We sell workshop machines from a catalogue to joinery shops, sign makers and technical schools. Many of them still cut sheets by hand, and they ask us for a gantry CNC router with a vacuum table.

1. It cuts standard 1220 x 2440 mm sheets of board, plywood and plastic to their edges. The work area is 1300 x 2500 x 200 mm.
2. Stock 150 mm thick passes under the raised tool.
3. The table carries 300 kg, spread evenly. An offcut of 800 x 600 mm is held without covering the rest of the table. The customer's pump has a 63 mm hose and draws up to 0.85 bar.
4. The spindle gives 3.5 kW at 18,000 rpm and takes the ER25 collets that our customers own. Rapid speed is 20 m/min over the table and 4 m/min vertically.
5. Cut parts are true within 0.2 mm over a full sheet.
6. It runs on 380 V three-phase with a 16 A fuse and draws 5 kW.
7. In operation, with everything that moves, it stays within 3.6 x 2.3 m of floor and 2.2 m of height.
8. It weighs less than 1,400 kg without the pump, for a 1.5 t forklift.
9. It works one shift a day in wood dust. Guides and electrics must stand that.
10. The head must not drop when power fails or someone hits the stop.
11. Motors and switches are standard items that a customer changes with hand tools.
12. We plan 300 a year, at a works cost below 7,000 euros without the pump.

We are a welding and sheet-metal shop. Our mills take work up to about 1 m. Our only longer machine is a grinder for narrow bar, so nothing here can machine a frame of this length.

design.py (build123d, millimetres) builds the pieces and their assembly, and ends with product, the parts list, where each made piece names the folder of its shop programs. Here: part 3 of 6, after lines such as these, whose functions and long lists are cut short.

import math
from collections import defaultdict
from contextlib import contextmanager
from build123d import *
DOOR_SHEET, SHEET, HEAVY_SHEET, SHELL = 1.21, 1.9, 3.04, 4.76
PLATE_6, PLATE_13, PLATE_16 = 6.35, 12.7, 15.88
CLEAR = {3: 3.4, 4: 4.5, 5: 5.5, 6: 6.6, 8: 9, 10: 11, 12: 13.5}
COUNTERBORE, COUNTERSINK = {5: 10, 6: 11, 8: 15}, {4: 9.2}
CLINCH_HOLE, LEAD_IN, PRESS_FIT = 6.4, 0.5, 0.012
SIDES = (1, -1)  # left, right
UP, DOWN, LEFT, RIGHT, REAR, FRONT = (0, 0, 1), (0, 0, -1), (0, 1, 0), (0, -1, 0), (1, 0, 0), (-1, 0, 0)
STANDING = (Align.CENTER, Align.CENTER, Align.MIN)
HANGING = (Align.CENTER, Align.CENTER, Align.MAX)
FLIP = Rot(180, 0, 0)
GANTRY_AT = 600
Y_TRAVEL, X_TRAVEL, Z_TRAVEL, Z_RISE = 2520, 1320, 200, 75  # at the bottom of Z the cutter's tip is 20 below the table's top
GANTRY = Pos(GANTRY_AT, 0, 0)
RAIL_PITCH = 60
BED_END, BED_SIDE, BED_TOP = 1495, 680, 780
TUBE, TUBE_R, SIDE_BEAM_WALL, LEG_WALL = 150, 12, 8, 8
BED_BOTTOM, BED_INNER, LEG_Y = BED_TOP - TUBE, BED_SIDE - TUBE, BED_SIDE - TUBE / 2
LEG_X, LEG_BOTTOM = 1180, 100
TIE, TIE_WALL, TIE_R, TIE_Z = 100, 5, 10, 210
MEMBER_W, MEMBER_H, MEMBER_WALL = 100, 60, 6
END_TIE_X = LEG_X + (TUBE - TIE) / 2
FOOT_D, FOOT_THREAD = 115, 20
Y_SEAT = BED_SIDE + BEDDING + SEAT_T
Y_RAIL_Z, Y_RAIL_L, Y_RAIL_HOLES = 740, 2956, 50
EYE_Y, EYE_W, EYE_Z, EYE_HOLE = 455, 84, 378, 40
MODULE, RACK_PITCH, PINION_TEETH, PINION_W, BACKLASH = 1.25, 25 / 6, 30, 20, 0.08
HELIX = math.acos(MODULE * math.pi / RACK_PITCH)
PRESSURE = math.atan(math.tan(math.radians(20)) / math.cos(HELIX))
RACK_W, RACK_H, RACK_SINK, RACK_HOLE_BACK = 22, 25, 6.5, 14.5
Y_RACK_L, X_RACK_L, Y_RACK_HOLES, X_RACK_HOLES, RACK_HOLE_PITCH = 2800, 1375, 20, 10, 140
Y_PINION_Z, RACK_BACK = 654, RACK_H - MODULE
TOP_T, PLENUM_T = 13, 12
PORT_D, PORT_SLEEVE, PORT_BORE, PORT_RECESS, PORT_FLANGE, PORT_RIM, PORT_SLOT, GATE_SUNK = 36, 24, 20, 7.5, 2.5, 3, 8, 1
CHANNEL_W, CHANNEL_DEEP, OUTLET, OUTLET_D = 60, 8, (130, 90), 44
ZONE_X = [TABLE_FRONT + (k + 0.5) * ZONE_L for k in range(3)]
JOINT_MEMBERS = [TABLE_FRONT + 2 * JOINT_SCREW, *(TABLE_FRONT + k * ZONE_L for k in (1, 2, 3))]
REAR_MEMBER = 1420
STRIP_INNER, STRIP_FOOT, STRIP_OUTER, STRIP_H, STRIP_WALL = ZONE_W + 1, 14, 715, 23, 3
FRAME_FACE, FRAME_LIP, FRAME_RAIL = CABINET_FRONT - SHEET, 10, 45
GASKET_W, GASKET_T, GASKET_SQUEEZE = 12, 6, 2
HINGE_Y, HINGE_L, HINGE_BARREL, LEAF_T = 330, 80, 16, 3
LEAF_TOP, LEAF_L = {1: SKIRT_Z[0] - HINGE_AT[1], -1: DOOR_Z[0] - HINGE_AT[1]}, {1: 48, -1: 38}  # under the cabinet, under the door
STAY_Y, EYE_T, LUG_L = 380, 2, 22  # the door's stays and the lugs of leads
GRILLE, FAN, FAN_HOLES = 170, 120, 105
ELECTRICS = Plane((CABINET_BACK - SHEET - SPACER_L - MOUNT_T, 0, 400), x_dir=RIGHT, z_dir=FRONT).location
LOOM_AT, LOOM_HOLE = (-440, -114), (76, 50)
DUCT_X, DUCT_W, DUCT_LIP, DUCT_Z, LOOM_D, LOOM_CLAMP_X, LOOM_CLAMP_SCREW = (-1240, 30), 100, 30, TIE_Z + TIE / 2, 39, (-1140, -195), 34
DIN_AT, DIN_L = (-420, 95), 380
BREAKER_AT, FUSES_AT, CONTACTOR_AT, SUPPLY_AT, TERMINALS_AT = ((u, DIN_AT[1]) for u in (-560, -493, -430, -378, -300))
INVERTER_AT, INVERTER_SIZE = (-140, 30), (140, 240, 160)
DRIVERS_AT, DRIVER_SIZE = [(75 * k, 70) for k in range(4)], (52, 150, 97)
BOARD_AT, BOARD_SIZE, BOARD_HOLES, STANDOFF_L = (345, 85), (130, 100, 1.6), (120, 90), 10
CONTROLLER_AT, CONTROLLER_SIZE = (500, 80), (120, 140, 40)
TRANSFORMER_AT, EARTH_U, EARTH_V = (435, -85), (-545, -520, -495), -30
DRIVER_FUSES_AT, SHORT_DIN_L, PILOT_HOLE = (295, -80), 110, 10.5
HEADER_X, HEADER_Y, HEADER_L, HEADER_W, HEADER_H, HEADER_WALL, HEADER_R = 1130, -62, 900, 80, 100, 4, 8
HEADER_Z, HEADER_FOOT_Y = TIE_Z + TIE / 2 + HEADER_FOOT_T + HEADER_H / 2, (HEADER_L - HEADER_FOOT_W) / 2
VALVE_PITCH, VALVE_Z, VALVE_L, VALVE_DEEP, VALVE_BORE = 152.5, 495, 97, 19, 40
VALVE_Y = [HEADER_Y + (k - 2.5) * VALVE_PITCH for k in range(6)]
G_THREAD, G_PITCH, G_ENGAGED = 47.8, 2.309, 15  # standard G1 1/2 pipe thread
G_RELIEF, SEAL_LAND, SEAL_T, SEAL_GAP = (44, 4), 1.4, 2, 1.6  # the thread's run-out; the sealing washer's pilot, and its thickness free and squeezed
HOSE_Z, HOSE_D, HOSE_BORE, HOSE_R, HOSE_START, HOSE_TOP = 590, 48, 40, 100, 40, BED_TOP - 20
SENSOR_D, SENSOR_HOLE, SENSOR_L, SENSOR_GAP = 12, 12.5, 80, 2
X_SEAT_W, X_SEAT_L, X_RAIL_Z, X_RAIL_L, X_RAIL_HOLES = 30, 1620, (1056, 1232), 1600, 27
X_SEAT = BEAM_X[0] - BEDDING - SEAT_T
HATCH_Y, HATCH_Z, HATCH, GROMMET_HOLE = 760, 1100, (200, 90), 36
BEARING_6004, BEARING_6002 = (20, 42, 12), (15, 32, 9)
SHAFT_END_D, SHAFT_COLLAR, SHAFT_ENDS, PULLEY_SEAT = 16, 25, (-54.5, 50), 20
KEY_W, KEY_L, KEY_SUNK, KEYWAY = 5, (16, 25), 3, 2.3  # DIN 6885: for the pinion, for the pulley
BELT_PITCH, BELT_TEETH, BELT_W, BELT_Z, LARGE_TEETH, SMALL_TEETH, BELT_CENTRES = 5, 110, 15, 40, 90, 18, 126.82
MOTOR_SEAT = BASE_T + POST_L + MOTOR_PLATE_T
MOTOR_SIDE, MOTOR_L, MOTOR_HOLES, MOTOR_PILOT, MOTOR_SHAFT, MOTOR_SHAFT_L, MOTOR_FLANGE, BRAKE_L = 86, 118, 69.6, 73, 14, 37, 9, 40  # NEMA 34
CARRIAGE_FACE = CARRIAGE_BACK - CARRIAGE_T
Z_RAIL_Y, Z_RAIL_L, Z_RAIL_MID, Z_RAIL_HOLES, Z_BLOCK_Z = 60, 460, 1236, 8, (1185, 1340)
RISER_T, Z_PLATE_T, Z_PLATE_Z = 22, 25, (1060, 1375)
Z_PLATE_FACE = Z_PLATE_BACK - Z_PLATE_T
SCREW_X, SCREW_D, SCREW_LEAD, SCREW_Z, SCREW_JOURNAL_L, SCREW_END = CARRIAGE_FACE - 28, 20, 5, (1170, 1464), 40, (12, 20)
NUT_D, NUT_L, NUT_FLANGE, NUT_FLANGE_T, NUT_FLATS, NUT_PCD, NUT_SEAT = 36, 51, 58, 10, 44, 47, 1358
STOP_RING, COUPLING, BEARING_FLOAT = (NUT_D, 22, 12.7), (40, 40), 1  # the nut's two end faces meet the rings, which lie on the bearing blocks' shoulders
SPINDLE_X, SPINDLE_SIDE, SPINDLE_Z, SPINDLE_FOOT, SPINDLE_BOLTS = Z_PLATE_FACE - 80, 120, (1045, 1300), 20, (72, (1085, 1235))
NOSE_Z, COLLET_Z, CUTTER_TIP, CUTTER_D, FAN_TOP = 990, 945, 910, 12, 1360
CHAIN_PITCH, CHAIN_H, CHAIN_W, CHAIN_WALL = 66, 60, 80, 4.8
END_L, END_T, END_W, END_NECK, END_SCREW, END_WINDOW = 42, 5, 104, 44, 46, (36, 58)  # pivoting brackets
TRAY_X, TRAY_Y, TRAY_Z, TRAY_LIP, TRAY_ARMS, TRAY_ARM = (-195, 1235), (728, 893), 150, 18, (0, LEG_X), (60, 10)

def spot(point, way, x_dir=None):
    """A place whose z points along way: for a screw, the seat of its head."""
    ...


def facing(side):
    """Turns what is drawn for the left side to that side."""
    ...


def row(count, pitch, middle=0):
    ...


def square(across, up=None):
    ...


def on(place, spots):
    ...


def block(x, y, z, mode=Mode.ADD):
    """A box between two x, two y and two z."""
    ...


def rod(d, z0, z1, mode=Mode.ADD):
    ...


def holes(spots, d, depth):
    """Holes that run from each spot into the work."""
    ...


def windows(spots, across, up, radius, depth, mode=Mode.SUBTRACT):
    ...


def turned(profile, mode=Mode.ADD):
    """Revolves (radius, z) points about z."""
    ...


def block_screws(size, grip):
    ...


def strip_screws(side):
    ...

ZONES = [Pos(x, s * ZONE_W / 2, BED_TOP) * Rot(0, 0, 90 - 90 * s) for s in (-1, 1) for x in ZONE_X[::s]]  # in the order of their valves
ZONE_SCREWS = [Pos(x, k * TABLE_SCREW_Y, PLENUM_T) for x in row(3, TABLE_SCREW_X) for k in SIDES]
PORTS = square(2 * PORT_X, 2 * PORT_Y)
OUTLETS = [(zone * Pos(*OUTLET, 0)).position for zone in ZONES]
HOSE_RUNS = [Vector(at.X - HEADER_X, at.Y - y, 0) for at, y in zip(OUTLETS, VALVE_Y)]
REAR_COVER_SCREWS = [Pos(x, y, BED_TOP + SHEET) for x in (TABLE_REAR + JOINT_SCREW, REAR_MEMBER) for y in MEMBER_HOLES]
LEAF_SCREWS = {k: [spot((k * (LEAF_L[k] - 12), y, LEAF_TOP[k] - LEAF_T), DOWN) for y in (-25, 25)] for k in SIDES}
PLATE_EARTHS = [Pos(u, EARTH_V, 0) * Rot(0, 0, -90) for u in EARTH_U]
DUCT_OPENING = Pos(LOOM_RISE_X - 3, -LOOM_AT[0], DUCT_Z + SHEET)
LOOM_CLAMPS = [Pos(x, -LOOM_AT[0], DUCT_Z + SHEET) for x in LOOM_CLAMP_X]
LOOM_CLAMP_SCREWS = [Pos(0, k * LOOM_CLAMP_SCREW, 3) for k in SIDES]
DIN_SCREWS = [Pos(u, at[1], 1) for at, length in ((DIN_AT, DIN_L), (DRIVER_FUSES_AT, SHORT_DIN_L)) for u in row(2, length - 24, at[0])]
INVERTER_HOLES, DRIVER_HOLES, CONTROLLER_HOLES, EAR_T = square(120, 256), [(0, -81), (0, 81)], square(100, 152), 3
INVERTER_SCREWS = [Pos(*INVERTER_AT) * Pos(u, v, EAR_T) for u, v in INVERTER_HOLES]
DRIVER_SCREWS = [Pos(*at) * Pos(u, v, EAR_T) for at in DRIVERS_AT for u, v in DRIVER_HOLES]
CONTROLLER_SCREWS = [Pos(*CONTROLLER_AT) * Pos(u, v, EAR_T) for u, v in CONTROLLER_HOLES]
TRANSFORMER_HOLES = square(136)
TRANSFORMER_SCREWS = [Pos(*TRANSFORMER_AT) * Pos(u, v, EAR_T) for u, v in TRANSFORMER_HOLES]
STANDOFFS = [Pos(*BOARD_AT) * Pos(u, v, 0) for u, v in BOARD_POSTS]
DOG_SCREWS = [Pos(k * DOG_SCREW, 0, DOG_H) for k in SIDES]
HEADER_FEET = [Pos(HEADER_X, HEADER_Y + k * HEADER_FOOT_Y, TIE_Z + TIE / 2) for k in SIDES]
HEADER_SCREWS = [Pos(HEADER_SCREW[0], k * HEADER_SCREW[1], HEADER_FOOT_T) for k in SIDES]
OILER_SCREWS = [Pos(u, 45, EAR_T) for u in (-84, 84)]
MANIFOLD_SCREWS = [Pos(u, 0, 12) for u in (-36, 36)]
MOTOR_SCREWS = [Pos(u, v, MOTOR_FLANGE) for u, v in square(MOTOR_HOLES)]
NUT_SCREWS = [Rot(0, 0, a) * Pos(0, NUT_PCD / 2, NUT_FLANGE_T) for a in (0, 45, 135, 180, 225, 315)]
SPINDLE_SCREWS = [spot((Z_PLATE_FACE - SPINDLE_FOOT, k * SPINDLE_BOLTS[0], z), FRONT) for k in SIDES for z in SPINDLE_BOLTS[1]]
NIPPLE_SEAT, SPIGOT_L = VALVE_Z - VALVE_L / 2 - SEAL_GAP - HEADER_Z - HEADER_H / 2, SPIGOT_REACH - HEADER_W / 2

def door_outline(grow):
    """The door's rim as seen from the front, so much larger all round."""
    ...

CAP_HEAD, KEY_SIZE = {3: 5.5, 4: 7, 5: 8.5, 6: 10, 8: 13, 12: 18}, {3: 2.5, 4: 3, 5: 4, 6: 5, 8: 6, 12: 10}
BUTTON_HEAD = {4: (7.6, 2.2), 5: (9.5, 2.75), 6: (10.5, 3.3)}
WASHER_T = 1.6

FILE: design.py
def hexagon(flats, z0, z1, mode=Mode.ADD):
    with BuildSketch(Plane.XY.offset(z0)) as section:
        RegularPolygon(flats / 2, 6, major_radius=False)
    extrude(section.sketch, amount=z1 - z0, mode=mode)


def screw(d, length, head, socket):
    """head: its outline, from the shank to its top."""
    with BuildPart() as bolt:
        turned([(0, -length), (d / 2 - 0.5, -length), (d / 2, 0.5 - length), *head, (0, head[-1][1])])
        hexagon(socket, head[-1][1] - 0.4 * d, head[-1][1], Mode.SUBTRACT)
    return bolt.part


def cap_screw(d, length):
    r = CAP_HEAD[d] / 2
    return screw(d, length, [(d / 2, 0), (r, 0), (r, 0.9 * d), (r - 0.1 * d, d)], KEY_SIZE[d])


def button_screw(d, length):
    across, high = BUTTON_HEAD[d]
    return screw(d, length, [(d / 2, 0), (across / 2, 0), (across / 2, 0.15 * high), (0.4 * across, 0.6 * high), (0.24 * across, high)], KEY_SIZE[d - 1])


def sunk_screw(d, length):
    return screw(d, length, [(d / 2, -0.62 * d), (1.12 * d, 0)], KEY_SIZE[d - 1])


def set_screw(d, length):
    return screw(d, length, [(d / 2, 0)], d / 2)


def ring(outer, bore, length):
    with BuildPart() as sleeve:
        rod(outer, 0, length)
        rod(bore, 0, length, Mode.SUBTRACT)
    return sleeve.part


def nut(d, flats, high):
    with BuildPart() as piece:
        hexagon(flats, 0, high)
        rod(d, 0, high, Mode.SUBTRACT)
    return piece.part


def clinch_nut():
    with BuildPart() as piece:
        turned([(2.5, -0.9), (CLINCH_HOLE / 2, -0.9), (CLINCH_HOLE / 2, 0), (4.35, 0), (4.35, 2), (2.5, 2)])
    return piece.part


def dowel(d, length):
    with BuildPart() as pin:
        rod(d, 0, length)
        chamfer(pin.edges().filter_by(GeomType.CIRCLE), 1)
    return pin.part


def circlip(outer, bore, thick):
    with BuildPart() as clip:
        add(ring(outer, bore, thick))
        block((-outer, 0), (-outer / 16, outer / 16), (0, thick), Mode.SUBTRACT)
    return clip.part


def parallel_key(length):
    with BuildPart() as key:
        with BuildSketch(Plane.YZ):
            SlotOverall(length, KEY_W, rotation=90)
        extrude(amount=KEY_W)
    return key.part


def standoff(d, flats, length, stud):
    with BuildPart() as post:
        hexagon(flats, 0, length)
        rod(d, -stud, 0)
        rod(d, 3, length, Mode.SUBTRACT)
    return post.part


def rubber_buffer(d, length, stud):
    with BuildPart() as pad:
        turned([(0, -2 * stud), (stud / 2, -2 * stud), (stud / 2, 0), (d / 2, 0), (d / 2, length - 1), (d / 2 - 1, length), (0, length)])
    return pad.part


FOOT_STUD = (46, 150)


def levelling_foot():
    r, stud = FOOT_D / 2, FOOT_THREAD / 2
    with BuildPart() as foot:
        turned([(0, 0), (r - 3, 0), (r - 3, 10), (r, 10), (r, 18), (r - 5, 24), (24, 34), (16, 36), (16, FOOT_STUD[0]), (stud, FOOT_STUD[0]), (stud, FOOT_STUD[1]), (0, FOOT_STUD[1])])
    return foot.part


# ================================================================ bought: guides and drives
def rail_section(size, play=0):
    w, waist, h = size["width"] / 2 + play, size["waist"] / 2 + play, size["height"]
    half = [(w, 0), (w, 0.3 * h), (waist, 0.52 * h), (waist, 0.66 * h), (w, 0.8 * h), (w, h - 1 + play), (w - 1, h + play)]
    with BuildSketch(Plane.YZ) as section:
        Polygon(*half, *[(-y, z) for y, z in half[::-1]], align=None)
    return section.sketch


def profile_rail(size, length, count):
    with BuildPart() as rail:
        extrude(rail_section(size), amount=length / 2, both=True)
        with Locations(*[(x, 0, size["height"]) for x in row(count, RAIL_PITCH)]):
            CounterBoreHole(size["hole"] / 2, size["head"] / 2, size["sink"])
    return rail.part


def rail_block(size):
    half, top = size["block"] / 2, size["total"]
    with BuildPart() as body:
        block((-size["steel"] / 2, size["steel"] / 2), (-half, half), (size["gap"], top))
        block((-size["long"] / 2, size["long"] / 2), (1 - half, half - 1), (size["gap"], top - 1))  # return caps and wipers
        extrude(rail_section(size, 0.15), amount=size["long"], both=True, mode=Mode.SUBTRACT)
        holes(block_screws(size, 0), size["screw"], size["deep"])
    return body.part


RAIL_CAP_T = 2.5


def rack(length, count):
    """Teeth towards +y, the pitch line on y = 0, a gap at x = 0."""
    slope, lead = math.tan(PRESSURE), RACK_W / 2 * math.tan(HELIX)
    root, tip, back = RACK_PITCH / 4 - 1.25 * MODULE * slope, RACK_PITCH / 4 + MODULE * slope, -RACK_BACK
    teeth = [(x + dx, y) for x in row(round(length / RACK_PITCH) - 1, RACK_PITCH) for dx, y in ((-tip, MODULE), (-root, -1.25 * MODULE), (root, -1.25 * MODULE), (tip, MODULE))]
    outline = [(-length / 2, back), (-length / 2, MODULE), *teeth, (length / 2, MODULE), (length / 2, back)]
    with BuildPart() as bar:
        add(Solid.extrude(Face(Wire.make_polygon([(x + lead, y, -RACK_W / 2) for x, y in outline])), (-2 * lead, 0, RACK_W)), clean=False)
        with Locations(*[(x, -RACK_HOLE_BACK, RACK_W / 2) for x in row(count, RACK_HOLE_PITCH)]):
            CounterBoreHole(3.5, COUNTERBORE[6] / 2, RACK_SINK, RACK_W)
    return bar.part


MOTOR_OUTLET, ROTOR_D, ROTOR_Z = (MOTOR_SIDE / 2 + 6, 0, 28), 54, (16, 102)
SOCKET_D, PLUG_DEEP, PLUG_EXIT, SWITCH_PLUG_L = 16, 5, (24, 0, 11), 28


def stepper(extra=0):
    """Its flange lies on z = 0 and its shaft points down; extra: the length of a brake."""
    with BuildPart() as motor:
        Box(MOTOR_SIDE, MOTOR_SIDE, MOTOR_L + extra, align=STANDING)
        chamfer(motor.edges().filter_by(Axis.Z), 3)
        with Locations(*MOTOR_SCREWS):
            Box(17, 17, MOTOR_L + extra, align=STANDING, mode=Mode.SUBTRACT)
        holes(MOTOR_SCREWS, 6.5, MOTOR_FLANGE)
        rod(MOTOR_PILOT, -2, 0)
        with Locations(spot(MOTOR_OUTLET, REAR)):
            Cylinder(SOCKET_D / 2, 7, align=HANGING)
        rod(MOTOR_SHAFT + 0.1, -2, ROTOR_Z[1] + 10.1, Mode.SUBTRACT)
        rod(ROTOR_D + 0.4, ROTOR_Z[0] - 0.1, ROTOR_Z[1] + 0.1, Mode.SUBTRACT)
    return motor.part


def motor_plug():
    """The socket's face lies on z = 0, and the cable leaves along x."""
    with BuildPart() as plug:
        rod(SOCKET_D + 4, -PLUG_DEEP, 20)
        with Locations(spot(PLUG_EXIT, REAR)):
            Cylinder(7, PLUG_EXIT[0], align=HANGING)
        rod(SOCKET_D, -PLUG_DEEP, 0, Mode.SUBTRACT)
    return plug.part


def stepper_rotor():
    with BuildPart() as rotor:
        rod(MOTOR_SHAFT, -MOTOR_SHAFT_L, ROTOR_Z[1] + 10)
        rod(ROTOR_D, *ROTOR_Z)
        block((0, MOTOR_SHAFT / 2 + 2), (-KEY_W / 2, KEY_W / 2), (3 - MOTOR_SHAFT_L, 28 - MOTOR_SHAFT_L))
    return rotor.part


BELT_UNDER, BELT_OVER = 0.572, 1.168  # HTD 5M, from the pitch line
BELT_TOOTH, PULLEY_GROOVE = [(1.5, 0), (1.3, 1.1), (0.55, 1.95)], [(1.75, 0), (1.5, 1.25), (0.7, 2.16)]
PULLEY_FACE = (BELT_Z - BELT_W / 2 - 1, BELT_Z + BELT_W / 2 + 1)
LARGE_HUB, SMALL_HUB = (40, PULLEY_SEAT, PULLEY_FACE[0]), (26, PULLEY_FACE[1], MOTOR_SEAT - 3)
LARGE_SET_Z, SMALL_SET_Z = PULLEY_SEAT + 5, MOTOR_SEAT - 8.5


def pitch_radius(teeth):
    return teeth * BELT_PITCH / (2 * math.pi)


def belt_point(s, deep):
    """A point of the belt: s along its pitch line from the far side of the large pulley, deep inside it."""
    large, small = pitch_radius(LARGE_TEETH), pitch_radius(SMALL_TEETH)
    lean, whole = math.asin((large - small) / BELT_CENTRES), BELT_TEETH * BELT_PITCH
    s = (s + whole / 2) % whole - whole / 2
    side, s = math.copysign(1, s), abs(s)
    turn = min(s / large, math.pi / 2 + lean)
    run = min(s - turn * large, BELT_CENTRES * math.cos(lean))
    if run < BELT_CENTRES * math.cos(lean):
        return (-(large - deep) * math.cos(turn) + run * math.cos(lean), side * ((large - deep) * math.sin(turn) - run * math.sin(lean)))
    turn = (whole / 2 - s) / small
    return (BELT_CENTRES + (small - deep) * math.cos(turn), side * (small - deep) * math.sin(turn))


def tooth_row(half, count):
    return [(k * BELT_PITCH + way * s, BELT_UNDER + deep) for k in range(count) for way in (-1, 1) for s, deep in half[::-way]]


def timing_belt():
    with BuildPart() as belt:
        with BuildSketch(Plane.XY.offset(BELT_Z)):
            Polygon(*[belt_point(k * BELT_PITCH / 2, -BELT_OVER) for k in range(2 * BELT_TEETH)][::-1], align=None)
            Polygon(*[belt_point(s, deep - 0.08) for s, deep in tooth_row(BELT_TOOTH, BELT_TEETH)][::-1], align=None, mode=Mode.SUBTRACT)
        extrude(amount=BELT_W / 2, both=True)
    return belt.part


def timing_pulley(teeth, bore, hub, set_z):
    r, (low, high) = pitch_radius(teeth), PULLEY_FACE
    with BuildPart() as pulley:
        for z in (low - 1.5, high):
            rod(round(2 * r + 5), z, z + 1.5)
        rod(*hub)
        rod(2 * r - 6, low, high)
        rod(bore, 0, MOTOR_SEAT, Mode.SUBTRACT)
        block((0, bore / 2 + KEYWAY), (-KEY_W / 2, KEY_W / 2), (0, MOTOR_SEAT), Mode.SUBTRACT)
        holes([spot((0, hub[0] / 2, set_z), LEFT)], 5, hub[0] / 2)
        with BuildSketch(Plane.XY.offset(low)):
            Polygon(*[((r - deep) * math.cos(s / r), (r - deep) * math.sin(s / r)) for s, deep in tooth_row(PULLEY_GROOVE, teeth)], align=None)
            Circle(r - 3.2, mode=Mode.SUBTRACT)
        extrude(amount=high - low)
    return pulley.part


def inner_ring(bearing):
    bore, outer, wide = bearing
    return ring(round(bore + 0.32 * (outer - bore), 1), bore, wide)


def outer_ring(bearing):
    bore, outer, wide = bearing
    return ring(outer, round(bore + 0.32 * (outer - bore), 1) + 0.2, wide)


SCREW_L, JOURNAL = SCREW_Z[1] - SCREW_Z[0], BEARING_6002[0]
SCREW_TOP, SCREW_FLAT, LOCK_NUT_Z, LOCK_NUT_H = SCREW_JOURNAL_L + SCREW_END[1], 5.5, 30, 8
COUPLING_Z, COUPLING_SET = SCREW_TOP + 2 - COUPLING[1] / 2, (9, 31)


def ball_screw():
    """Its upper shoulder lies on z = 0."""
    low = -SCREW_L - BEARING_6002[2]
    with BuildPart() as shaft:
        rod(SCREW_D, -SCREW_L, 0)
        rod(JOURNAL, low, SCREW_JOURNAL_L)
        rod(14.3, low - 1.1, low)
        rod(JOURNAL, low - 4, low - 1.1)
        rod(SCREW_END[0], SCREW_JOURNAL_L, SCREW_TOP)
        block((-6, 6), (SCREW_FLAT, 7), (SCREW_JOURNAL_L + 4, SCREW_TOP), Mode.SUBTRACT)
    return shaft.part


def ball_nut():
    with BuildPart() as body:
        rod(NUT_FLANGE, 0, NUT_FLANGE_T)
        block((-NUT_FLATS / 2, NUT_FLATS / 2), (-NUT_FLANGE, NUT_FLANGE), (0, NUT_FLANGE_T), Mode.INTERSECT)
        rod(NUT_D, NUT_FLANGE_T - NUT_L, 0)
        rod(SCREW_D + 0.1, -NUT_L, NUT_L, Mode.SUBTRACT)
        holes(NUT_SCREWS, CLEAR[6], NUT_FLANGE_T)
    return body.part


def coupling():
    d, length = COUPLING
    with BuildPart() as body:
        rod(d, 0, length)
        rod(SCREW_END[0], 0, length / 2, Mode.SUBTRACT)
        rod(MOTOR_SHAFT, length / 2 - 1, length, Mode.SUBTRACT)
        block((0, MOTOR_SHAFT / 2 + KEYWAY), (-KEY_W / 2, KEY_W / 2), (length / 2, length), Mode.SUBTRACT)
        for z, way in zip(row(4, 3, length / 2), SIDES * 2):
            block((-8 * way, way * d), (-d, d), (z - 0.4, z + 0.4), Mode.SUBTRACT)  # the slits that let it flex
        holes([spot((0, d / 2, z), LEFT) for z in COUPLING_SET], 5, d / 2)
    return body.part


SPINDLE_BOX, SPINDLE_SHAFT, SPINDLE_THREAD, COLLET_NUT = (-SPINDLE_SIDE / 2 - 20, 1300), 35, 32, (42, 20)  # ER25
SPINDLE_CORE, SPINDLE_PLUG = (56, 1090, 1250), (22, 30)


def spindle_body():
    half, back = SPINDLE_SIDE / 2, Z_PLATE_FACE - SPINDLE_X
    with BuildPart() as body:
        block((-half, half), (-half, half), SPINDLE_Z)
        chamfer(body.edges().filter_by(Axis.Z), 14)
        block((back - SPINDLE_FOOT, back), (-85, 85), (Z_PLATE_Z[0], 1260))
        block((SPINDLE_BOX[0] - 15, -half), (-35, 35), (1230, SPINDLE_BOX[1]))  # terminal box
        with Locations((SPINDLE_BOX[0], 0, SPINDLE_BOX[1])):
            Cylinder(SPINDLE_PLUG[0] / 2, SPINDLE_PLUG[1], align=STANDING)
        turned([(0, NOSE_Z), (34, NOSE_Z), (40, NOSE_Z + 6), (40, NOSE_Z + 35), (52, NOSE_Z + 40), (52, SPINDLE_Z[1]), (56, SPINDLE_Z[1]), (56, FAN_TOP - 8), (48, FAN_TOP), (0, FAN_TOP)])
        with PolarLocations(34, 10):
            holes([Pos(0, 0, FAN_TOP)], 14, 12)
        rod(SPINDLE_SHAFT + 0.1, NOSE_Z, SPINDLE_Z[1] + 0.1, Mode.SUBTRACT)
        rod(SPINDLE_CORE[0] + 0.6, SPINDLE_CORE[1] - 0.1, SPINDLE_CORE[2] + 0.1, Mode.SUBTRACT)
        holes(on(Pos(-SPINDLE_X, 0, 0), SPINDLE_SCREWS), CLEAR[8], SPINDLE_FOOT)
    return body.part


COLLET_PROFILE = [(12.5, COLLET_Z + 4), (12.5, COLLET_Z + 8), (8.8, COLLET_Z + 34)]


def spindle_rotor():
    with BuildPart() as rotor:
        rod(SPINDLE_SHAFT, COLLET_Z + 28, SPINDLE_Z[1])
        rod(*SPINDLE_CORE)
        rod(SPINDLE_THREAD, COLLET_Z + 8, COLLET_Z + 28)
        turned([(0, COLLET_Z + 8), *COLLET_PROFILE[1:], (0, COLLET_Z + 38)], Mode.SUBTRACT)
    return rotor.part


def collet():
    with BuildPart() as jaws:
        turned([(CUTTER_D / 2, COLLET_Z), (10, COLLET_Z), *COLLET_PROFILE, (CUTTER_D / 2, COLLET_PROFILE[-1][1])])
        with PolarLocations(10, 6):
            block((-5, 5), (-0.3, 0.3), (COLLET_Z, COLLET_Z + 28), Mode.SUBTRACT)
    return jaws.part


def collet_nut():
    (d, high), z = COLLET_NUT, COLLET_Z
    with BuildPart() as cap:
        turned([(10, z), (d / 2 - 3, z), (d / 2, z + 3), (d / 2, z + high), (SPINDLE_THREAD / 2, z + high), (SPINDLE_THREAD / 2, z + 4), COLLET_PROFILE[0]])
        with PolarLocations(d / 2, 6):
            block((-2.5, 2.5), (-2.5, 2.5), (z, z + 12), Mode.SUBTRACT)
    return cap.part


def cutter():
    flutes, r = 28, CUTTER_D / 2
    with BuildSketch() as section:
        Circle(r)
        with PolarLocations(r, 2):
            Circle(0.65 * r, mode=Mode.SUBTRACT)
    with BuildPart() as tool:
        add(Pos(0, 0, CUTTER_TIP) * Solid.extrude_linear_with_rotation(section.face(), (0, 0, 0), (0, 0, flutes), 150))
        turned([(0, CUTTER_TIP + flutes), (r + 0.02, CUTTER_TIP + flutes), (r + 0.02, COLLET_Z + 30), (0, COLLET_Z + 30)])
    return tool.part


def home_switch():
    with BuildPart() as switch:
        rod(SENSOR_D, 0, SENSOR_L)
    return switch.part


def switch_plug():
    with BuildPart() as plug:
        turned([(0, 0), (SENSOR_D / 2, 0), (SENSOR_D / 2, -PLUG_DEEP), (7.5, -PLUG_DEEP), (7.5, 16), (4, SWITCH_PLUG_L), (0, SWITCH_PLUG_L)])
    return plug.part


# ================================================================ bought: vacuum and oil
VALVE_BALL, VALVE_FLATS, VALVE_NECK, LEVER_OUT, LEVER_REACH = 56, 55, 50, 72, 140
TAIL_Z, TAIL_REACH, TAIL_BORE, OUTLET_TAIL = VALVE_Z + VALVE_L / 2 - G_ENGAGED, HOSE_START + 36, 33, 55


def valve_body():
    half = VALVE_L / 2
    with BuildPart() as body:
        rod(VALVE_BALL + 5, VALVE_DEEP + 1 - half, half - VALVE_DEEP - 1)
        for k in SIDES:
            hexagon(VALVE_FLATS, k * half, k * (half - VALVE_DEEP - 1))
        with Locations(spot((VALVE_NECK, 0, 0), REAR)):
            Cylinder(9.5, VALVE_NECK, align=HANGING)
        rod(VALVE_BORE, -half, half, Mode.SUBTRACT)
        holes([spot((0, 0, k * half), (0, 0, k)) for k in SIDES], G_THREAD, VALVE_DEEP)
        with Locations(Rot(0, 90, 0)):
            Sphere(VALVE_BALL / 2 + 0.15, mode=Mode.SUBTRACT)
        holes([spot((VALVE_NECK, 0, 0), REAR)], 12.2, VALVE_NECK)
    return body.part


def valve_lever():
    low, out = VALVE_NECK + 0.3, LEVER_OUT
    with BuildPart() as lever:
        with Locations(Rot(0, 90, 0)):
            Sphere(VALVE_BALL / 2)
            rod(12, 0, low + 12)
            hexagon(19, low + 4, low + 10)
        rod(VALVE_BORE, -VALVE_L, VALVE_L, Mode.SUBTRACT)
        with BuildSketch(Plane.XZ):
            Polygon((low, 11), (low, -18), (out - 2, -40), (out - 2, 3 - LEVER_REACH), (out + 2, 3 - LEVER_REACH), (out + 2, -38), (low + 4, -16), (low + 4, 11), align=None)
        extrude(amount=10, both=True)
    return lever.part


def valve_grip():
    with BuildPart() as grip:
        with BuildSketch(Plane.XY.offset(-LEVER_REACH)):
            with Locations((LEVER_OUT, 0)):
                RectangleRounded(10, 25, 3)
        extrude(amount=90)
        block((LEVER_OUT - 1.98, LEVER_OUT + 1.98), (-10, 10), (3 - LEVER_REACH, 0), Mode.SUBTRACT)  # tight on the lever
    return grip.part

def elbow_tail():
    """The thread's end lies on z = 0, and the tail points along x."""
    rise = HOSE_Z - TAIL_Z
    with BuildPart() as elbow:
        rod(G_THREAD, 0, G_ENGAGED + SEAL_GAP)
        hexagon(VALVE_FLATS, G_ENGAGED + SEAL_GAP, 34)
        rod(HOSE_D, 34, rise + HOSE_D / 2)
        chamfer(elbow.edges().sort_by(Axis.Z)[-1], 3)
        with Locations(spot((0, 0, rise), REAR)):
            rod(HOSE_BORE, 0, TAIL_REACH)
            rod(TAIL_BORE - 1, 0, TAIL_REACH, Mode.SUBTRACT)
        rod(TAIL_BORE, 0, rise + 18, Mode.SUBTRACT)
    return elbow.part


def outlet_tail():
    with BuildPart() as tail:
        turned([(TAIL_BORE / 2, 4), (OUTLET_D / 2, 4), (OUTLET_D / 2, 0), (32, 0), (32, -6), (HOSE_BORE / 2, -6), (HOSE_BORE / 2, 3 - OUTLET_TAIL), (HOSE_BORE / 2 - 1, -OUTLET_TAIL), (TAIL_BORE / 2, -OUTLET_TAIL)])
    return tail.part


def zone_hose(run):
    with BuildPart() as hose:
        with BuildLine(Plane.XZ):
            FilletPolyline((HOSE_START, 0), (run.length, 0), (run.length, HOSE_TOP - HOSE_Z), radius=HOSE_R)
        with BuildSketch(Plane.YZ.offset(HOSE_START)):
            Circle(HOSE_D / 2)
            Circle(HOSE_BORE / 2, mode=Mode.SUBTRACT)
        sweep()
    return hose.part


def hose_clip():
    with BuildPart() as clip:
        rod(HOSE_D + 1.6, -6, 6)
        block((HOSE_D / 2, HOSE_D / 2 + 9), (-11, 11), (-6, 6))  # the worm's housing
        rod(HOSE_D - 0.06, -6, 6, Mode.SUBTRACT)
    return clip.part


OILER_W, OILER_DEEP, OILER_HEAD, OILER_TANK, OILER_CAP, OILER_GAUGE = 156, 116, 85, 140, (45, 92), (28, 45)


def oiler_head():
    """On the wall z = 0, with y up; its lid's underside lies on y = 0."""
    half = OILER_W / 2
    with BuildPart() as head:
        block((-half, half), (0, 10), (EAR_T, OILER_DEEP))
        block((5 - half, 70), (10, OILER_HEAD), (0, 66))
        block((5 - half, -8), (10, OILER_HEAD), (66, OILER_DEEP - 6))  # the timer
        block((-95, 95), (30, 60), (0, EAR_T))
        holes(OILER_SCREWS, CLEAR[6], EAR_T)
    return head.part


def oiler_tank():
    with BuildPart() as tank:
        with BuildSketch(Plane.XZ):
            with Locations((0, (OILER_DEEP + EAR_T) / 2)):
                RectangleRounded(OILER_W - 8, OILER_DEEP - 10, 14)
        extrude(amount=OILER_TANK)
        offset(amount=-3, openings=tank.faces().sort_by(Axis.Y)[-1])
    return tank.part


def knob(d, high):
    with BuildPart() as piece:
        rod(d, 0, high)
        chamfer(piece.edges().sort_by(Axis.Z)[-1], 2)
    return piece.part


MANIFOLD_PORTS, MANIFOLD_HALF = [Vector(u, -16, 6) for u in row(5, 12)], 42


def oil_manifold():
    with BuildPart() as bar:
        block((-MANIFOLD_HALF, MANIFOLD_HALF), (-8, 8), (0, 12))
        with Locations(*[spot(at, RIGHT) for at in MANIFOLD_PORTS]):
            Cylinder(4, 8, align=HANGING)
        holes(MANIFOLD_SCREWS, CLEAR[5], 12)
    return bar.part


# ================================================================ bought: cabinet fittings and electrics
GRILLE_T, GRILLE_BACK, FAN_T, PANEL_DEPTH = 15, 10, 25, 16


def grille():
    with BuildPart() as frame:
        Box(GRILLE, GRILLE, GRILLE_T, align=STANDING)
        chamfer(frame.edges().group_by(Axis.Z)[-1], 2)
        rod(FAN - 4, 0, GRILLE_BACK, Mode.SUBTRACT)
        holes([spot((u, v, 0), DOWN) for u, v in square(FAN_HOLES)], 4, GRILLE_BACK - 0.5)
        with BuildSketch(Plane.YZ):
            with GridLocations(10, 0, 15, 1):
                Polygon((0, GRILLE_BACK), (6, GRILLE_BACK), (3, GRILLE_T), (-3, GRILLE_T), align=None)
        extrude(amount=GRILLE / 2 - 10, both=True, mode=Mode.SUBTRACT)
    return frame.part


def fan():
    with BuildPart() as frame:
        with BuildSketch():
            RectangleRounded(FAN, FAN, 6)
            Circle(FAN / 2 - 2, mode=Mode.SUBTRACT)
            with GridLocations(FAN_HOLES, FAN_HOLES, 2, 2):
                Circle(CLEAR[4] / 2, mode=Mode.SUBTRACT)
        extrude(amount=FAN_T)
        rod(42, 0, FAN_T - 2)
        block((-FAN / 2, FAN / 2), (-2, 2), (0, 3))
        with Locations(*[Rot(0, 0, 72 * k) * Pos(35, 0, 14) * Rot(30, 0, 0) for k in range(5)]):
            Box(36, 28, 1.5)
    return frame.part


def grommet():
    r = GROMMET_HOLE / 2
    with BuildPart() as plug:
        turned([(0, 0), (r - 4, 0), (r - 3, -4.5), (r - 0.5, -4.5), (r + 0.7, -SHEET), (r, -SHEET), (r, 0), (r + 5, 0), (r + 5, 2), (r + 3, 4), (r - 4, 4), (r - 6, 2), (0, 2)])
    return plug.part


def loom_grommet():
    with BuildPart() as edging:
        for grow, low, high in ((3, 0, 2), (0, -SHEET, 0), (3, -SHEET - 2, -SHEET)):
            with BuildSketch(Plane.XY.offset(low)):
                RectangleRounded(LOOM_HOLE[0] + 2 * grow, LOOM_HOLE[1] + 2 * grow, 15 + grow)
                RectangleRounded(LOOM_HOLE[0] - 6, LOOM_HOLE[1] - 6, 12, mode=Mode.SUBTRACT)
            extrude(amount=high - low)
    return edging.part


def cable_seal(cables):
    """A grommet that is closed round its cables. cables: the diameter and the place of each."""
    with BuildPart() as seal:
        add(loom_grommet())
        windows([Pos(0, 0, 0)], *LOOM_HOLE, 15, SHEET, Mode.ADD)
        for d, u, v in cables:
            holes([Pos(u, v, 0)], d + 0.2, SHEET)
    return seal.part


def door_gasket():
    with BuildPart() as strip:
        with BuildSketch(Plane.YZ.offset(FRAME_FACE)):
            add(door_outline((GASKET_W - DOOR_SHEET) / 2))
            add(door_outline(-(GASKET_W + DOOR_SHEET) / 2), mode=Mode.SUBTRACT)
        extrude(amount=-GASKET_T)
    return strip.part


def panel_body(thread, flange, proud, deep, mouth=0):
    """A fitting in a round panel hole: its flange lies on z = 0, and its thread behind it."""
    with BuildPart() as body:
        turned([(0, -deep), (thread / 2 - 1, -deep), (thread / 2 - 1, -PANEL_DEPTH), (thread / 2, -PANEL_DEPTH), (thread / 2, 0), (flange / 2, 0), (flange / 2, proud - 1.5), (flange / 2 - 1.5, proud), (0, proud)])
        if mouth:
            rod(mouth, proud / 2, proud, Mode.SUBTRACT)
    return body.part


BEZEL_D, BEZEL_H, BUTTON_DEEP, USB_DEEP, INLET_DEEP, SOCKET_DEEP = 40, 12, 50, 30, 45, 24


def round_socket():  # GX16
    return panel_body(16, 24, 6, SOCKET_DEEP, 13)


MAINS_FLANGE, SWITCH_PROUD, SWITCH_DEEP = 72, 6, 55


def main_switch():
    with BuildPart() as body:
        add(panel_body(50, MAINS_FLANGE, SWITCH_PROUD, SWITCH_DEEP))
        rod(12.1, -30, SWITCH_PROUD, Mode.SUBTRACT)
        rod(20.1, -30.1, -19.9, Mode.SUBTRACT)
    return body.part


def main_switch_knob():
    with BuildPart() as handle:
        rod(MAINS_FLANGE - 14, SWITCH_PROUD + 0.2, 11)
        block((-6, 6), (-27, 27), (11, 25))
        rod(12, -20, 11)
        rod(20, -30, -20)
        holes([spot((6, 18, 18), REAR)], 7, 12)  # for a padlock
    return handle.part


def stop_button_head():
    with BuildPart() as head:
        turned([(0, 0), (13, 0), (13, 12), (20, 14), (20, 20), (14, 25), (0, 27)])
    return head.part


def usb_socket():
    with BuildPart() as socket:
        add(panel_body(22, 28, 3, USB_DEEP))
        block((-20, 20), (-12, 12), (0, 6))
        block((-6.3, 6.3), (-2.6, 2.6), (-4, 6), Mode.SUBTRACT)
    return socket.part


def hinge_leaf(way):
    """way = 1: the fixed leaf, with the outer knuckles and the pin."""
    r, half, top = HINGE_BARREL / 2, HINGE_L / 2, LEAF_TOP[way]
    with BuildPart() as leaf:
        block((way * (r + 0.5), way * LEAF_L[way]), (-half, half), (top - LEAF_T, top))
        for y in ((-half, -20.2), (20.2, half)) if way > 0 else ((-20, 20),):
            block((0, way * (r + 1)), y, (top - LEAF_T, top))
            block((0, way * 3), y, (top, 0))
            with Locations(Rot(-90, 0, 0)):
                rod(HINGE_BARREL, *y)
        with Locations(Rot(-90, 0, 0)):
            rod(*((8, -half, half) if way > 0 else (8.1, -half, half, Mode.SUBTRACT)))
        holes(LEAF_SCREWS[way], CLEAR[5], LEAF_T)
    return leaf.part


LOCK_GRIP, TONGUE_L = 45.1, 38


def lock_housing():
    with BuildPart() as body:
        add(panel_body(22, 30, 5, LOCK_GRIP - 0.2))
        rod(12.1, -LOCK_GRIP, 5, Mode.SUBTRACT)
    return body.part


def lock_knob():
    with BuildPart() as wing:
        rod(24, 5.2, 12)
        block((-17, 17), (-4, 4), (12, 30))
        rod(16, 12, 30)
        block((-4, 4), (-1, 1), (22, 30), Mode.SUBTRACT)  # the keyhole
        rod(12, -LOCK_GRIP, 5.2)
        block((-4, 4), (-4, 4), (-LOCK_GRIP - 4, -LOCK_GRIP))
    return wing.part


def lock_tongue():
    with BuildPart() as tongue:
        with BuildSketch(Plane.XY.offset(-LOCK_GRIP)):
            SlotCenterPoint(((TONGUE_L - 9) / 2, 0), (0, 0), 18)
            Rectangle(8, 8, mode=Mode.SUBTRACT)
        extrude(amount=-4)
    return tongue.part


DIN_SECTION = [(12.5, 1), (12.5, 7.5), (17.5, 7.5), (17.5, 6.5), (13.5, 6.5), (13.5, 0)]  # standard top-hat rail 35 x 7.5
BREAKER_SIZE, FUSES_SIZE, CONTACTOR_SIZE, SUPPLY_SIZE, TERMINALS_SIZE = (54, 84, 72), (72, 80, 66), (45, 80, 88), (40, 125, 116), (84, 52, 48)


def din_rail(length):
    with BuildPart() as rail:
        with BuildSketch(Plane.YZ):
            Polygon(*DIN_SECTION, *[(-y, z) for y, z in DIN_SECTION[::-1]], align=None)
        extrude(amount=length / 2, both=True)
        holes([Pos(u, 0, 1) for u in row(2, length - 24)], CLEAR[5], 1)
    return rail.part


def din_unit(size, ways):
    """A unit that clips on the rail, with a row of terminal screws above and below its front."""
    wide, high, deep = size
    across = (-wide / 2, wide / 2)
    with BuildPart() as unit:
        block(across, (-high / 2, high / 2), (3, deep - 16))
        block(across, (-high / 4, high / 4), (deep - 16, deep))
        block(across, (-17.5, 17.5), (6.5, 7.5), Mode.SUBTRACT)
        block(across, (-16.8, 16.8), (3, 6.5), Mode.SUBTRACT)
        holes([Pos(u, k * 0.38 * high, deep - 16) for u in row(ways, wide / ways) for k in SIDES], 5, 6)
    return unit.part


def plate_unit(size, ears, thread, fins):
    """A unit on a foot with ears, with cooling fins on one side and a terminal strip below its front."""
    wide, high, deep = size
    with BuildPart() as unit:
        Box(wide, 2 * max(v for _, v in ears) + 14, EAR_T, align=STANDING)
        Box(wide, high, deep, align=STANDING)
        holes([Pos(u, v, EAR_T) for u, v in ears], CLEAR[thread], EAR_T)
        block((4 - wide / 2, wide / 2 - 4), (-high / 2, 22 - high / 2), (deep - 12, deep), Mode.SUBTRACT)
        for k in range(fins):
            block((-wide / 2, 14 - wide / 2), (-high / 2, high / 2), (10 + 8 * k, 15 + 8 * k), Mode.SUBTRACT)
    return unit.part


TOROID = (150, 78)


def transformer():
    d, high = TOROID
    with BuildPart() as unit:
        rod(d, EAR_T, high)
        fillet(unit.edges().filter_by(GeomType.CIRCLE), 16)
        Box(d, d, EAR_T, align=STANDING)
        rod(100, high, high + 2)
        holes([Pos(u, v, EAR_T) for u, v in TRANSFORMER_HOLES], CLEAR[5], EAR_T)
    return unit.part


def ring_lug(thick):
    with BuildPart() as lug:
        rod(10, 0, thick)
        block((0, LUG_L), (-3, 3), (0, thick))
        block((12, LUG_L), (-3, 3), (thick, 6))
        rod(5.3, 0, thick, Mode.SUBTRACT)
    return lug.part


def loom_clamp():
    axis = ELECTRICS.position.Z + LOOM_AT[1] - DUCT_Z - SHEET
    with BuildPart() as clamp:
        with BuildSketch(Plane.YZ):
            Rectangle(2 * LOOM_CLAMP_SCREW + 16, 3, align=(Align.CENTER, Align.MIN))
            Rectangle(LOOM_D + 6, axis, align=(Align.CENTER, Align.MIN))
            with Locations((0, axis)):
                Circle(LOOM_D / 2 + 3)
                Circle(LOOM_D / 2, mode=Mode.SUBTRACT)
        extrude(amount=10, both=True)
        holes(LOOM_CLAMP_SCREWS, CLEAR[5], 3)
    return clamp.part


# ================================================================ bought: cable chains
STAY_W, STAY_T, PIN_D = 26, 6, 16
INNER_PLATE = CHAIN_W / 2 - 2 * CHAIN_WALL - 0.4


def chain_plates(pin, root, outer, neck=CHAIN_H):
    """The two side plates about a pin at x = pin, joined to x = root: outer ones have the holes, inner ones the pins."""
    near = CHAIN_W / 2 - CHAIN_WALL if outer else INNER_PLATE
    with BuildSketch(Plane.XZ.offset(near), Plane.XZ.offset(-near - CHAIN_WALL)) as plates:
        with Locations((pin, 0)):
            Circle(CHAIN_H / 2)
        with Locations(((pin + root) / 2, 0)):
            Rectangle(abs(pin - root), neck)
    extrude(plates.sketch, amount=CHAIN_WALL)
    for k in SIDES:
        with Locations(spot((pin, k * CHAIN_W / 2, 0), (0, k, 0))):
            rod(*((PIN_D + 0.3, -CHAIN_WALL, 0, Mode.SUBTRACT) if outer else (PIN_D, -CHAIN_WALL - 1, -0.3)))


def chain_link():
    middle, half = CHAIN_PITCH / 2, CHAIN_H / 2
    with BuildPart() as link:
        chain_plates(0, middle + 2, True)
        chain_plates(CHAIN_PITCH, middle - 2, False)
        for k in SIDES:
            block((middle - 2, middle + 2), (k * INNER_PLATE, k * CHAIN_W / 2), (-half, half))
        block((middle - 2, middle + 2), (-INNER_PLATE, INNER_PLATE), (STAY_T - half, STAY_T + 3 - half))
    return link.part


def chain_stay():
    with BuildPart() as stay:
        Box(STAY_W, 2 * INNER_PLATE - 0.4, STAY_T)
        chamfer(stay.edges().filter_by(Axis.Y), 1)
        with Locations((STAY_W / 4, 0, 0)):
            Box(STAY_W / 2 - 3, 2 * INNER_PLATE, STAY_T - 2)
    return stay.part


def chain_end(outer):
    """Its flange lies on x = 0."""
    with BuildPart() as end:
        block((0, END_T), (-END_W / 2, END_W / 2), (-CHAIN_H / 2, CHAIN_H / 2))
        chain_plates(END_L, END_T, outer, END_NECK)
        windows([spot((END_T, 0, 0), REAR, DOWN)], *END_WINDOW, 6, END_T)
        holes([spot((END_T, k * END_SCREW, 0), REAR) for k in SIDES], CLEAR[5], END_T)
    return end.part


# ================================================================ putting it together
PLACES, BODIES, JOINS, JOINTS, ORDER = defaultdict(list), defaultdict(list), [], [], [[]]
HERE = Pos(0, 0, 0)


def xyz(vector):
    return [round(v, 4) + 0.0 for v in vector]


def join(how, these, those):
    """Joins copies in pairs; a shorter list is used again and again."""
    count = max(len(these), len(those))
    JOINS.extend([these[k % len(these)], those[k % len(those)], how] for k in range(count))


def step(copies, way, travel):
    ORDER[-1].append({"put": copies, "from": xyz(way), "travel": travel} if ORDER[-1] else {"put": copies})
    return copies


def laid_in(copies, how="threaded"):
    ORDER[-1].extend({"put": [copy], "in_place": how} for copy in copies)
    return copies


@contextmanager
def aside(name, *path):
    """What is put inside is built on the bench first. path: its moves from its place outward."""
    ORDER.append([])
    yield
    steps = ORDER.pop()
    ORDER[-1] += [{"group": name, "steps": steps}, {"put": ["@" + name], "path": [xyz(move) for move in path]}]


class Body:
    """What moves as one. Places and ways are given from its home."""

    def __init__(self, name, home=HERE):
        self.name, self.home = name, home
        BODIES[name] += []

    def at(self, place):
        return Body(self.name, self.home * place)

    def point(self, *point):
        return (self.home * Pos(*point)).position

    def way(self, way):
        return self.point(way) - self.home.position

    def place(self, piece, spots=(HERE,)):
        copies = [f"{piece}-{len(PLACES[piece]) + k + 1}" for k in range(len(spots))]
        PLACES[piece] += on(self.home, spots)
        BODIES[self.name] += copies
        return copies

    def put(self, piece, spots=(HERE,), way=None, travel=100):
        """Without a way, each copy comes along its own z."""
        copies, ways = self.place(piece, spots), defaultdict(list)
        for copy, at in zip(copies, spots):
            ways[tuple(xyz(self.way(way or at.z_axis.direction)))].append(copy)
        for direction, some in ways.items():
            step(some, direction, travel)
        return copies

    def lead(self, piece, spots, *path):
        """Copies that come in by several moves. path: from their place outward."""
        copies = self.place(piece, spots)
        ORDER[-1].append({"put": copies, "path": [xyz(move) for move in path]})
        return copies

    def screws(self, kind, d, length, spots, washers=False, lock=None):
        """Button and set screws are too short to keep their preload, and have thread lock unless lock says otherwise."""
        if washers:
            self.put(f"Washer M{d}", spots, travel=20)
        locked = " with thread lock" if (kind in ("Button", "Set") if lock is None else lock) else ""
        return self.put(f"{kind} screw M{d}x{length}{locked}", [at * Pos(0, 0, WASHER_T * washers) for at in spots], travel=length + 20)

    def bed_in(self, resin, piece, spots, base, way=None):
        """Lays epoxy on base, and sets a piece into it."""
        layers = laid_in(self.place(resin, spots), "poured")
        join("glue", layers, base)
        join("glue", self.put(piece, spots, way), layers)

    def dog(self, at):
        self.put("Home dog", [at], travel=40)
        self.screws("Sunk", 4, 35, on(at, DOG_SCREWS), lock=True)

    def clinch(self, sheet, spots, depth):
        """Nuts in a sheet whose far side lies depth under each spot."""
        # They are pressed in before their sheet is welded and painted, also where they follow a weld in the order
        join("press", self.put("Clinch nut M5", [at * Pos(0, 0, -depth) * FLIP for at in spots], travel=10), sheet)

    def earth(self, spots, *way_out):
        """Earth lugs, each on a spot that is masked bare."""
        for height, piece in enumerate(("Earth lug", "Toothed lock washer", "Button screw M5x8")):
            self.lead(piece, [at * Pos(0, 0, height) for at in spots], self.way(spots[0].z_axis.direction) * 50, *way_out)

    def stay_eyes(self, spots):
        self.put("Stay eye", spots, travel=20)
        self.screws("Button", 5, 8, [at * Pos(0, 0, EYE_T) for at in spots])

    def fitting(self, thread, *pieces, at, way_out=(), handle=()):
        """A panel fitting's pieces, with their heights, and its nut. handle: the copies of it that move."""
        step([*(self.place(piece, [at * Pos(0, 0, z)])[0] for piece, z in pieces), *handle], self.way(at.z_axis.direction), 80)
        self.lead(f"Panel nut M{thread}", [at * Pos(0, 0, -SHEET) * FLIP], at.z_axis.direction * -SWITCH_DEEP, *way_out)

    def carry(self, name, kind, at, axis, home=None, joint=None, **words):
        """A further body on a joint."""
        JOINTS.append({"name": joint or name, "type": kind, "on": self.name, "moves": name, "at": xyz(self.point(at)), "axis": xyz(self.way(axis)), **words})
        return Body(name, home or self.home)


HAND = {1: "left", -1: "right"}
frame = Body("frame")
gantry = frame.carry("gantry", "slide", (GANTRY_AT, Y_SEAT, Y_RAIL_Z), REAR, GANTRY, "Y", range=[-Y_TRAVEL / 2 - GANTRY_AT, Y_TRAVEL / 2 - GANTRY_AT])
carriage = gantry.carry("carriage", "slide", (X_SEAT, 0, X_RAIL_Z[1]), LEFT, joint="X", range=[-X_TRAVEL / 2, X_TRAVEL / 2])
slide = carriage.carry("slide", "slide", (CARRIAGE_FACE, Z_RAIL_Y, Z_RAIL_MID), UP, joint="Z", range=[Z_RISE - Z_TRAVEL, Z_RISE])
rotor = slide.at(Pos(SPINDLE_X, 0, 0)).carry("spindle", "hinge", (0, 0, NOSE_Z), DOWN)
COUPLES, LOOPS = [], []


def weld_bed():
    beams = frame.put("Side beam", [facing(s) * Pos(0, LEG_Y, BED_TOP - TUBE / 2) for s in SIDES])
    for piece, places in (("Joint member", JOINT_MEMBERS), ("Middle member", [*ZONE_X, REAR_MEMBER])):
        members = frame.put(piece, [Pos(x, 0, BED_TOP - MEMBER_H / 2) for x in places])
        for beam in beams:
            join("weld", members, [beam])
    leg_z = (BED_BOTTOM + LEG_BOTTOM) / 2
    legs = frame.put("Front leg", [Pos(-LEG_X, s * LEG_Y, leg_z) for s in SIDES], DOWN)
    legs += frame.put("Leg", [Pos(x, s * LEG_Y, leg_z) for x in (0, LEG_X) for s in SIDES], DOWN)
    join("weld", legs, beams)
    ties = frame.put("Cross tie", [Pos(x, 0, TIE_Z) for x in (-END_TIE_X, 0)], DOWN, 200) + frame.put("Rear tie", [Pos(END_TIE_X, 0, TIE_Z)], DOWN, 200)
    join("weld", ties, legs[0::2])
    join("weld", ties, legs[1::2])
    side_ties = frame.put("Side tie", [Pos(k * LEG_X / 2, s * (BED_SIDE - TIE / 2), TIE_Z) * facing(s) for k in (-1, 1) for s in SIDES], DOWN, 200)
    join("weld", side_ties * 2, legs[:4] + legs[2:])
    join("weld", frame.put("Foot plate", [Pos(x, s * LEG_Y, LEG_BOTTOM - PLATE_16) for x in (-LEG_X, 0, LEG_X) for s in SIDES], DOWN, 40), legs)
    join("weld", frame.put("Front end plate", [Pos(-BED_END - PLATE_6 * (s < 0), s * LEG_Y, BED_TOP) * facing(s) for s in SIDES], FRONT), beams)
    join("weld", frame.put("Lifting eye", [Pos(END_TIE_X + 20, EYE_Y, EYE_Z)], REAR), ties[2:])
    join("weld", frame.put("Tray arm", [Pos(x, BED_SIDE, TRAY_Z) for x in TRAY_ARMS], LEFT), legs[2::2])
    clamp_screws = [clamp * at for clamp in LOOM_CLAMPS for at in LOOM_CLAMP_SCREWS]
    with aside("duct", (0, 0, 100)):
        duct = frame.put("Cable duct")
        frame.clinch(duct, clamp_screws, 3 + SHEET)
    join("weld", duct, ties[:2])
    laid_in(frame.place("Loom grommet", [DUCT_OPENING]), "opened")
    frame.put("Loom clamp", LOOM_CLAMPS, travel=60)
    frame.screws("Button", 5, 10, clamp_screws)
    feet = [Pos(x, s * LEG_Y, 0) for x in (-LEG_X, 0, LEG_X) for s in SIDES]
    frame.put("Foot nut", [at * Pos(0, 0, LEG_BOTTOM - PLATE_16) * FLIP for at in feet], travel=30)
    frame.put("Levelling foot", feet, DOWN)


def fit_header():
    header, bearing = frame.at(Pos(HEADER_X, HEADER_Y, HEADER_Z)), lambda run: Rot(0, 0, math.degrees(math.atan2(run.Y, run.X)))
    with aside("header", (0, 0, 50), (40, 0, 0), (0, 0, 500)):
        pipe = header.put("Header pipe")
        join("weld", header.put("Header plug", [spot((0, k * HEADER_L / 2, 0), (0, k, 0), REAR) for k in SIDES], travel=40), pipe)
        join("weld", frame.put("Header foot", HEADER_FEET, DOWN, 40), pipe)
        join("weld", header.put("Pump spigot", [spot((HEADER_W / 2, 0, 0), REAR)], travel=40), pipe)
        # Each nipple is tacked with a valve tight on it and the lever to the rear, so that the valves seal facing that way.
        crowns = [Pos(0, y - HEADER_Y, HEADER_H / 2) for y in VALVE_Y]
        join("weld", header.put("Valve nipple", crowns, travel=40), pipe)
        header.put("Sealing washer", [at * Pos(0, 0, NIPPLE_SEAT) for at in crowns], travel=40)
        for k, y in enumerate(VALVE_Y):
            valve = frame.at(Pos(HEADER_X, y, VALVE_Z))
            lever = valve.carry(f"valve {k + 1}", "hinge", (0, 0, 0), REAR, range=[0, 90], holds_by=[f"Valve body-{k + 1}", f"Valve lever-{k + 1}"])
            body, handle, grip = step(valve.place("Valve body") + lever.place("Valve lever") + lever.place("Valve grip"), UP, 40)
            join("press", [grip], [handle])  # the grip comes dipped on the lever
        frame.put("Sealing washer", [Pos(HEADER_X, y, VALVE_Z + VALVE_L / 2) for y in VALVE_Y], travel=40)
        elbows = frame.put("Elbow tail", [Pos(HEADER_X, y, TAIL_Z) * bearing(run) for y, run in zip(VALVE_Y, HOSE_RUNS)], travel=40)
    frame.screws("Button", 6, 16, [foot * at for foot in HEADER_FEET for at in HEADER_SCREWS])
    return elbows, [Pos(HEADER_X, y, HOSE_Z) * bearing(run) for y, run in zip(VALVE_Y, HOSE_RUNS)]


def fit_table(elbows, hoses):
    for k, (zone, elbow, start) in enumerate(zip(ZONES, elbows, hoses)):
        here = frame.at(zone)
        with aside(f"zone {k + 1}", (0, 0, 100)):
            plenum = here.put("Plenum plate")
            top = here.put("Table plate", [Pos(0, 0, PLENUM_T)], travel=20)
            join("glue", top, plenum)
            join("glue", here.put("Port insert", [Pos(x, y, PLENUM_T + TOP_T - PORT_RECESS) for x, y in PORTS], travel=20), top)
            tail = here.put("Outlet tail", [Pos(*OUTLET, 0)], DOWN, 20)
            join("glue", tail, plenum)
        here.screws("Cap", 6, 20, ZONE_SCREWS, washers=True, lock=True)  # the lock also seals the two that lie in the vacuum
        clips = frame.put("Hose clip", [start * spot((HOSE_START + 16, 0, 0), REAR, UP), spot((OUTLETS[k].X, OUTLETS[k].Y, HOSE_TOP - 16), DOWN)], travel=40)
        hose = laid_in(frame.place(f"Zone hose {k + 1}", [start]))
        join("clamp", clips, hose)
        join("press", [elbow, *tail], hose)  # the hose is stretched over barbs
    frame.put("Rear cover", way=UP, travel=200)
    frame.screws("Button", 6, 12, REAR_COVER_SCREWS)
    frame.put("Edge strip", [facing(s) * Pos(0, STRIP_INNER, BED_TOP) for s in SIDES])
    frame.screws("Sunk", 4, 30, strip_screws(1) + strip_screws(-1))


def fit_electrics():
    plate = frame.at(ELECTRICS)
    with aside("electrics", (-400, 0, 0)):
        plate.put("Electrical plate")
        rail = plate.put("DIN rail", [Pos(*DIN_AT, 0)], travel=20)
        short_rail = plate.put("Short DIN rail", [Pos(*DRIVER_FUSES_AT, 0)], travel=20)
        plate.screws("Button", 5, 10, DIN_SCREWS, lock=False)
        join("clamp", plate.put("Driver fuse holder", [Pos(*DRIVER_FUSES_AT, 0)], (-1, 0, 0), 100), short_rail)
        for piece, at in (("Terminal strip", TERMINALS_AT), ("Power supply", SUPPLY_AT), ("Contactor", CONTACTOR_AT), ("Fuse holder", FUSES_AT), ("Breaker", BREAKER_AT)):
            join("clamp", plate.put(piece, [Pos(*at, 0)], (-1, 0, 0), 400), rail)  # each snaps on and off from the front
        for piece, places, d, screws in (("Inverter", [INVERTER_AT], 5, INVERTER_SCREWS), ("Stepper driver", DRIVERS_AT, 4, DRIVER_SCREWS),
                                         ("Controller", [CONTROLLER_AT], 4, CONTROLLER_SCREWS), ("Transformer", [TRANSFORMER_AT], 5, TRANSFORMER_SCREWS)):
            plate.put(piece, [Pos(*at, 0) for at in places], travel=180)
            plate.screws("Button", d, 10, screws, lock=False)
        plate.put("Standoff", STANDOFFS, travel=20)
        plate.put("Interface board", [Pos(*BOARD_AT, STANDOFF_L)], travel=180)
        plate.screws("Cap", 3, 6, [at * Pos(0, 0, STANDOFF_L + BOARD_SIZE[2]) for at in STANDOFFS])
        plate.earth(PLATE_EARTHS)
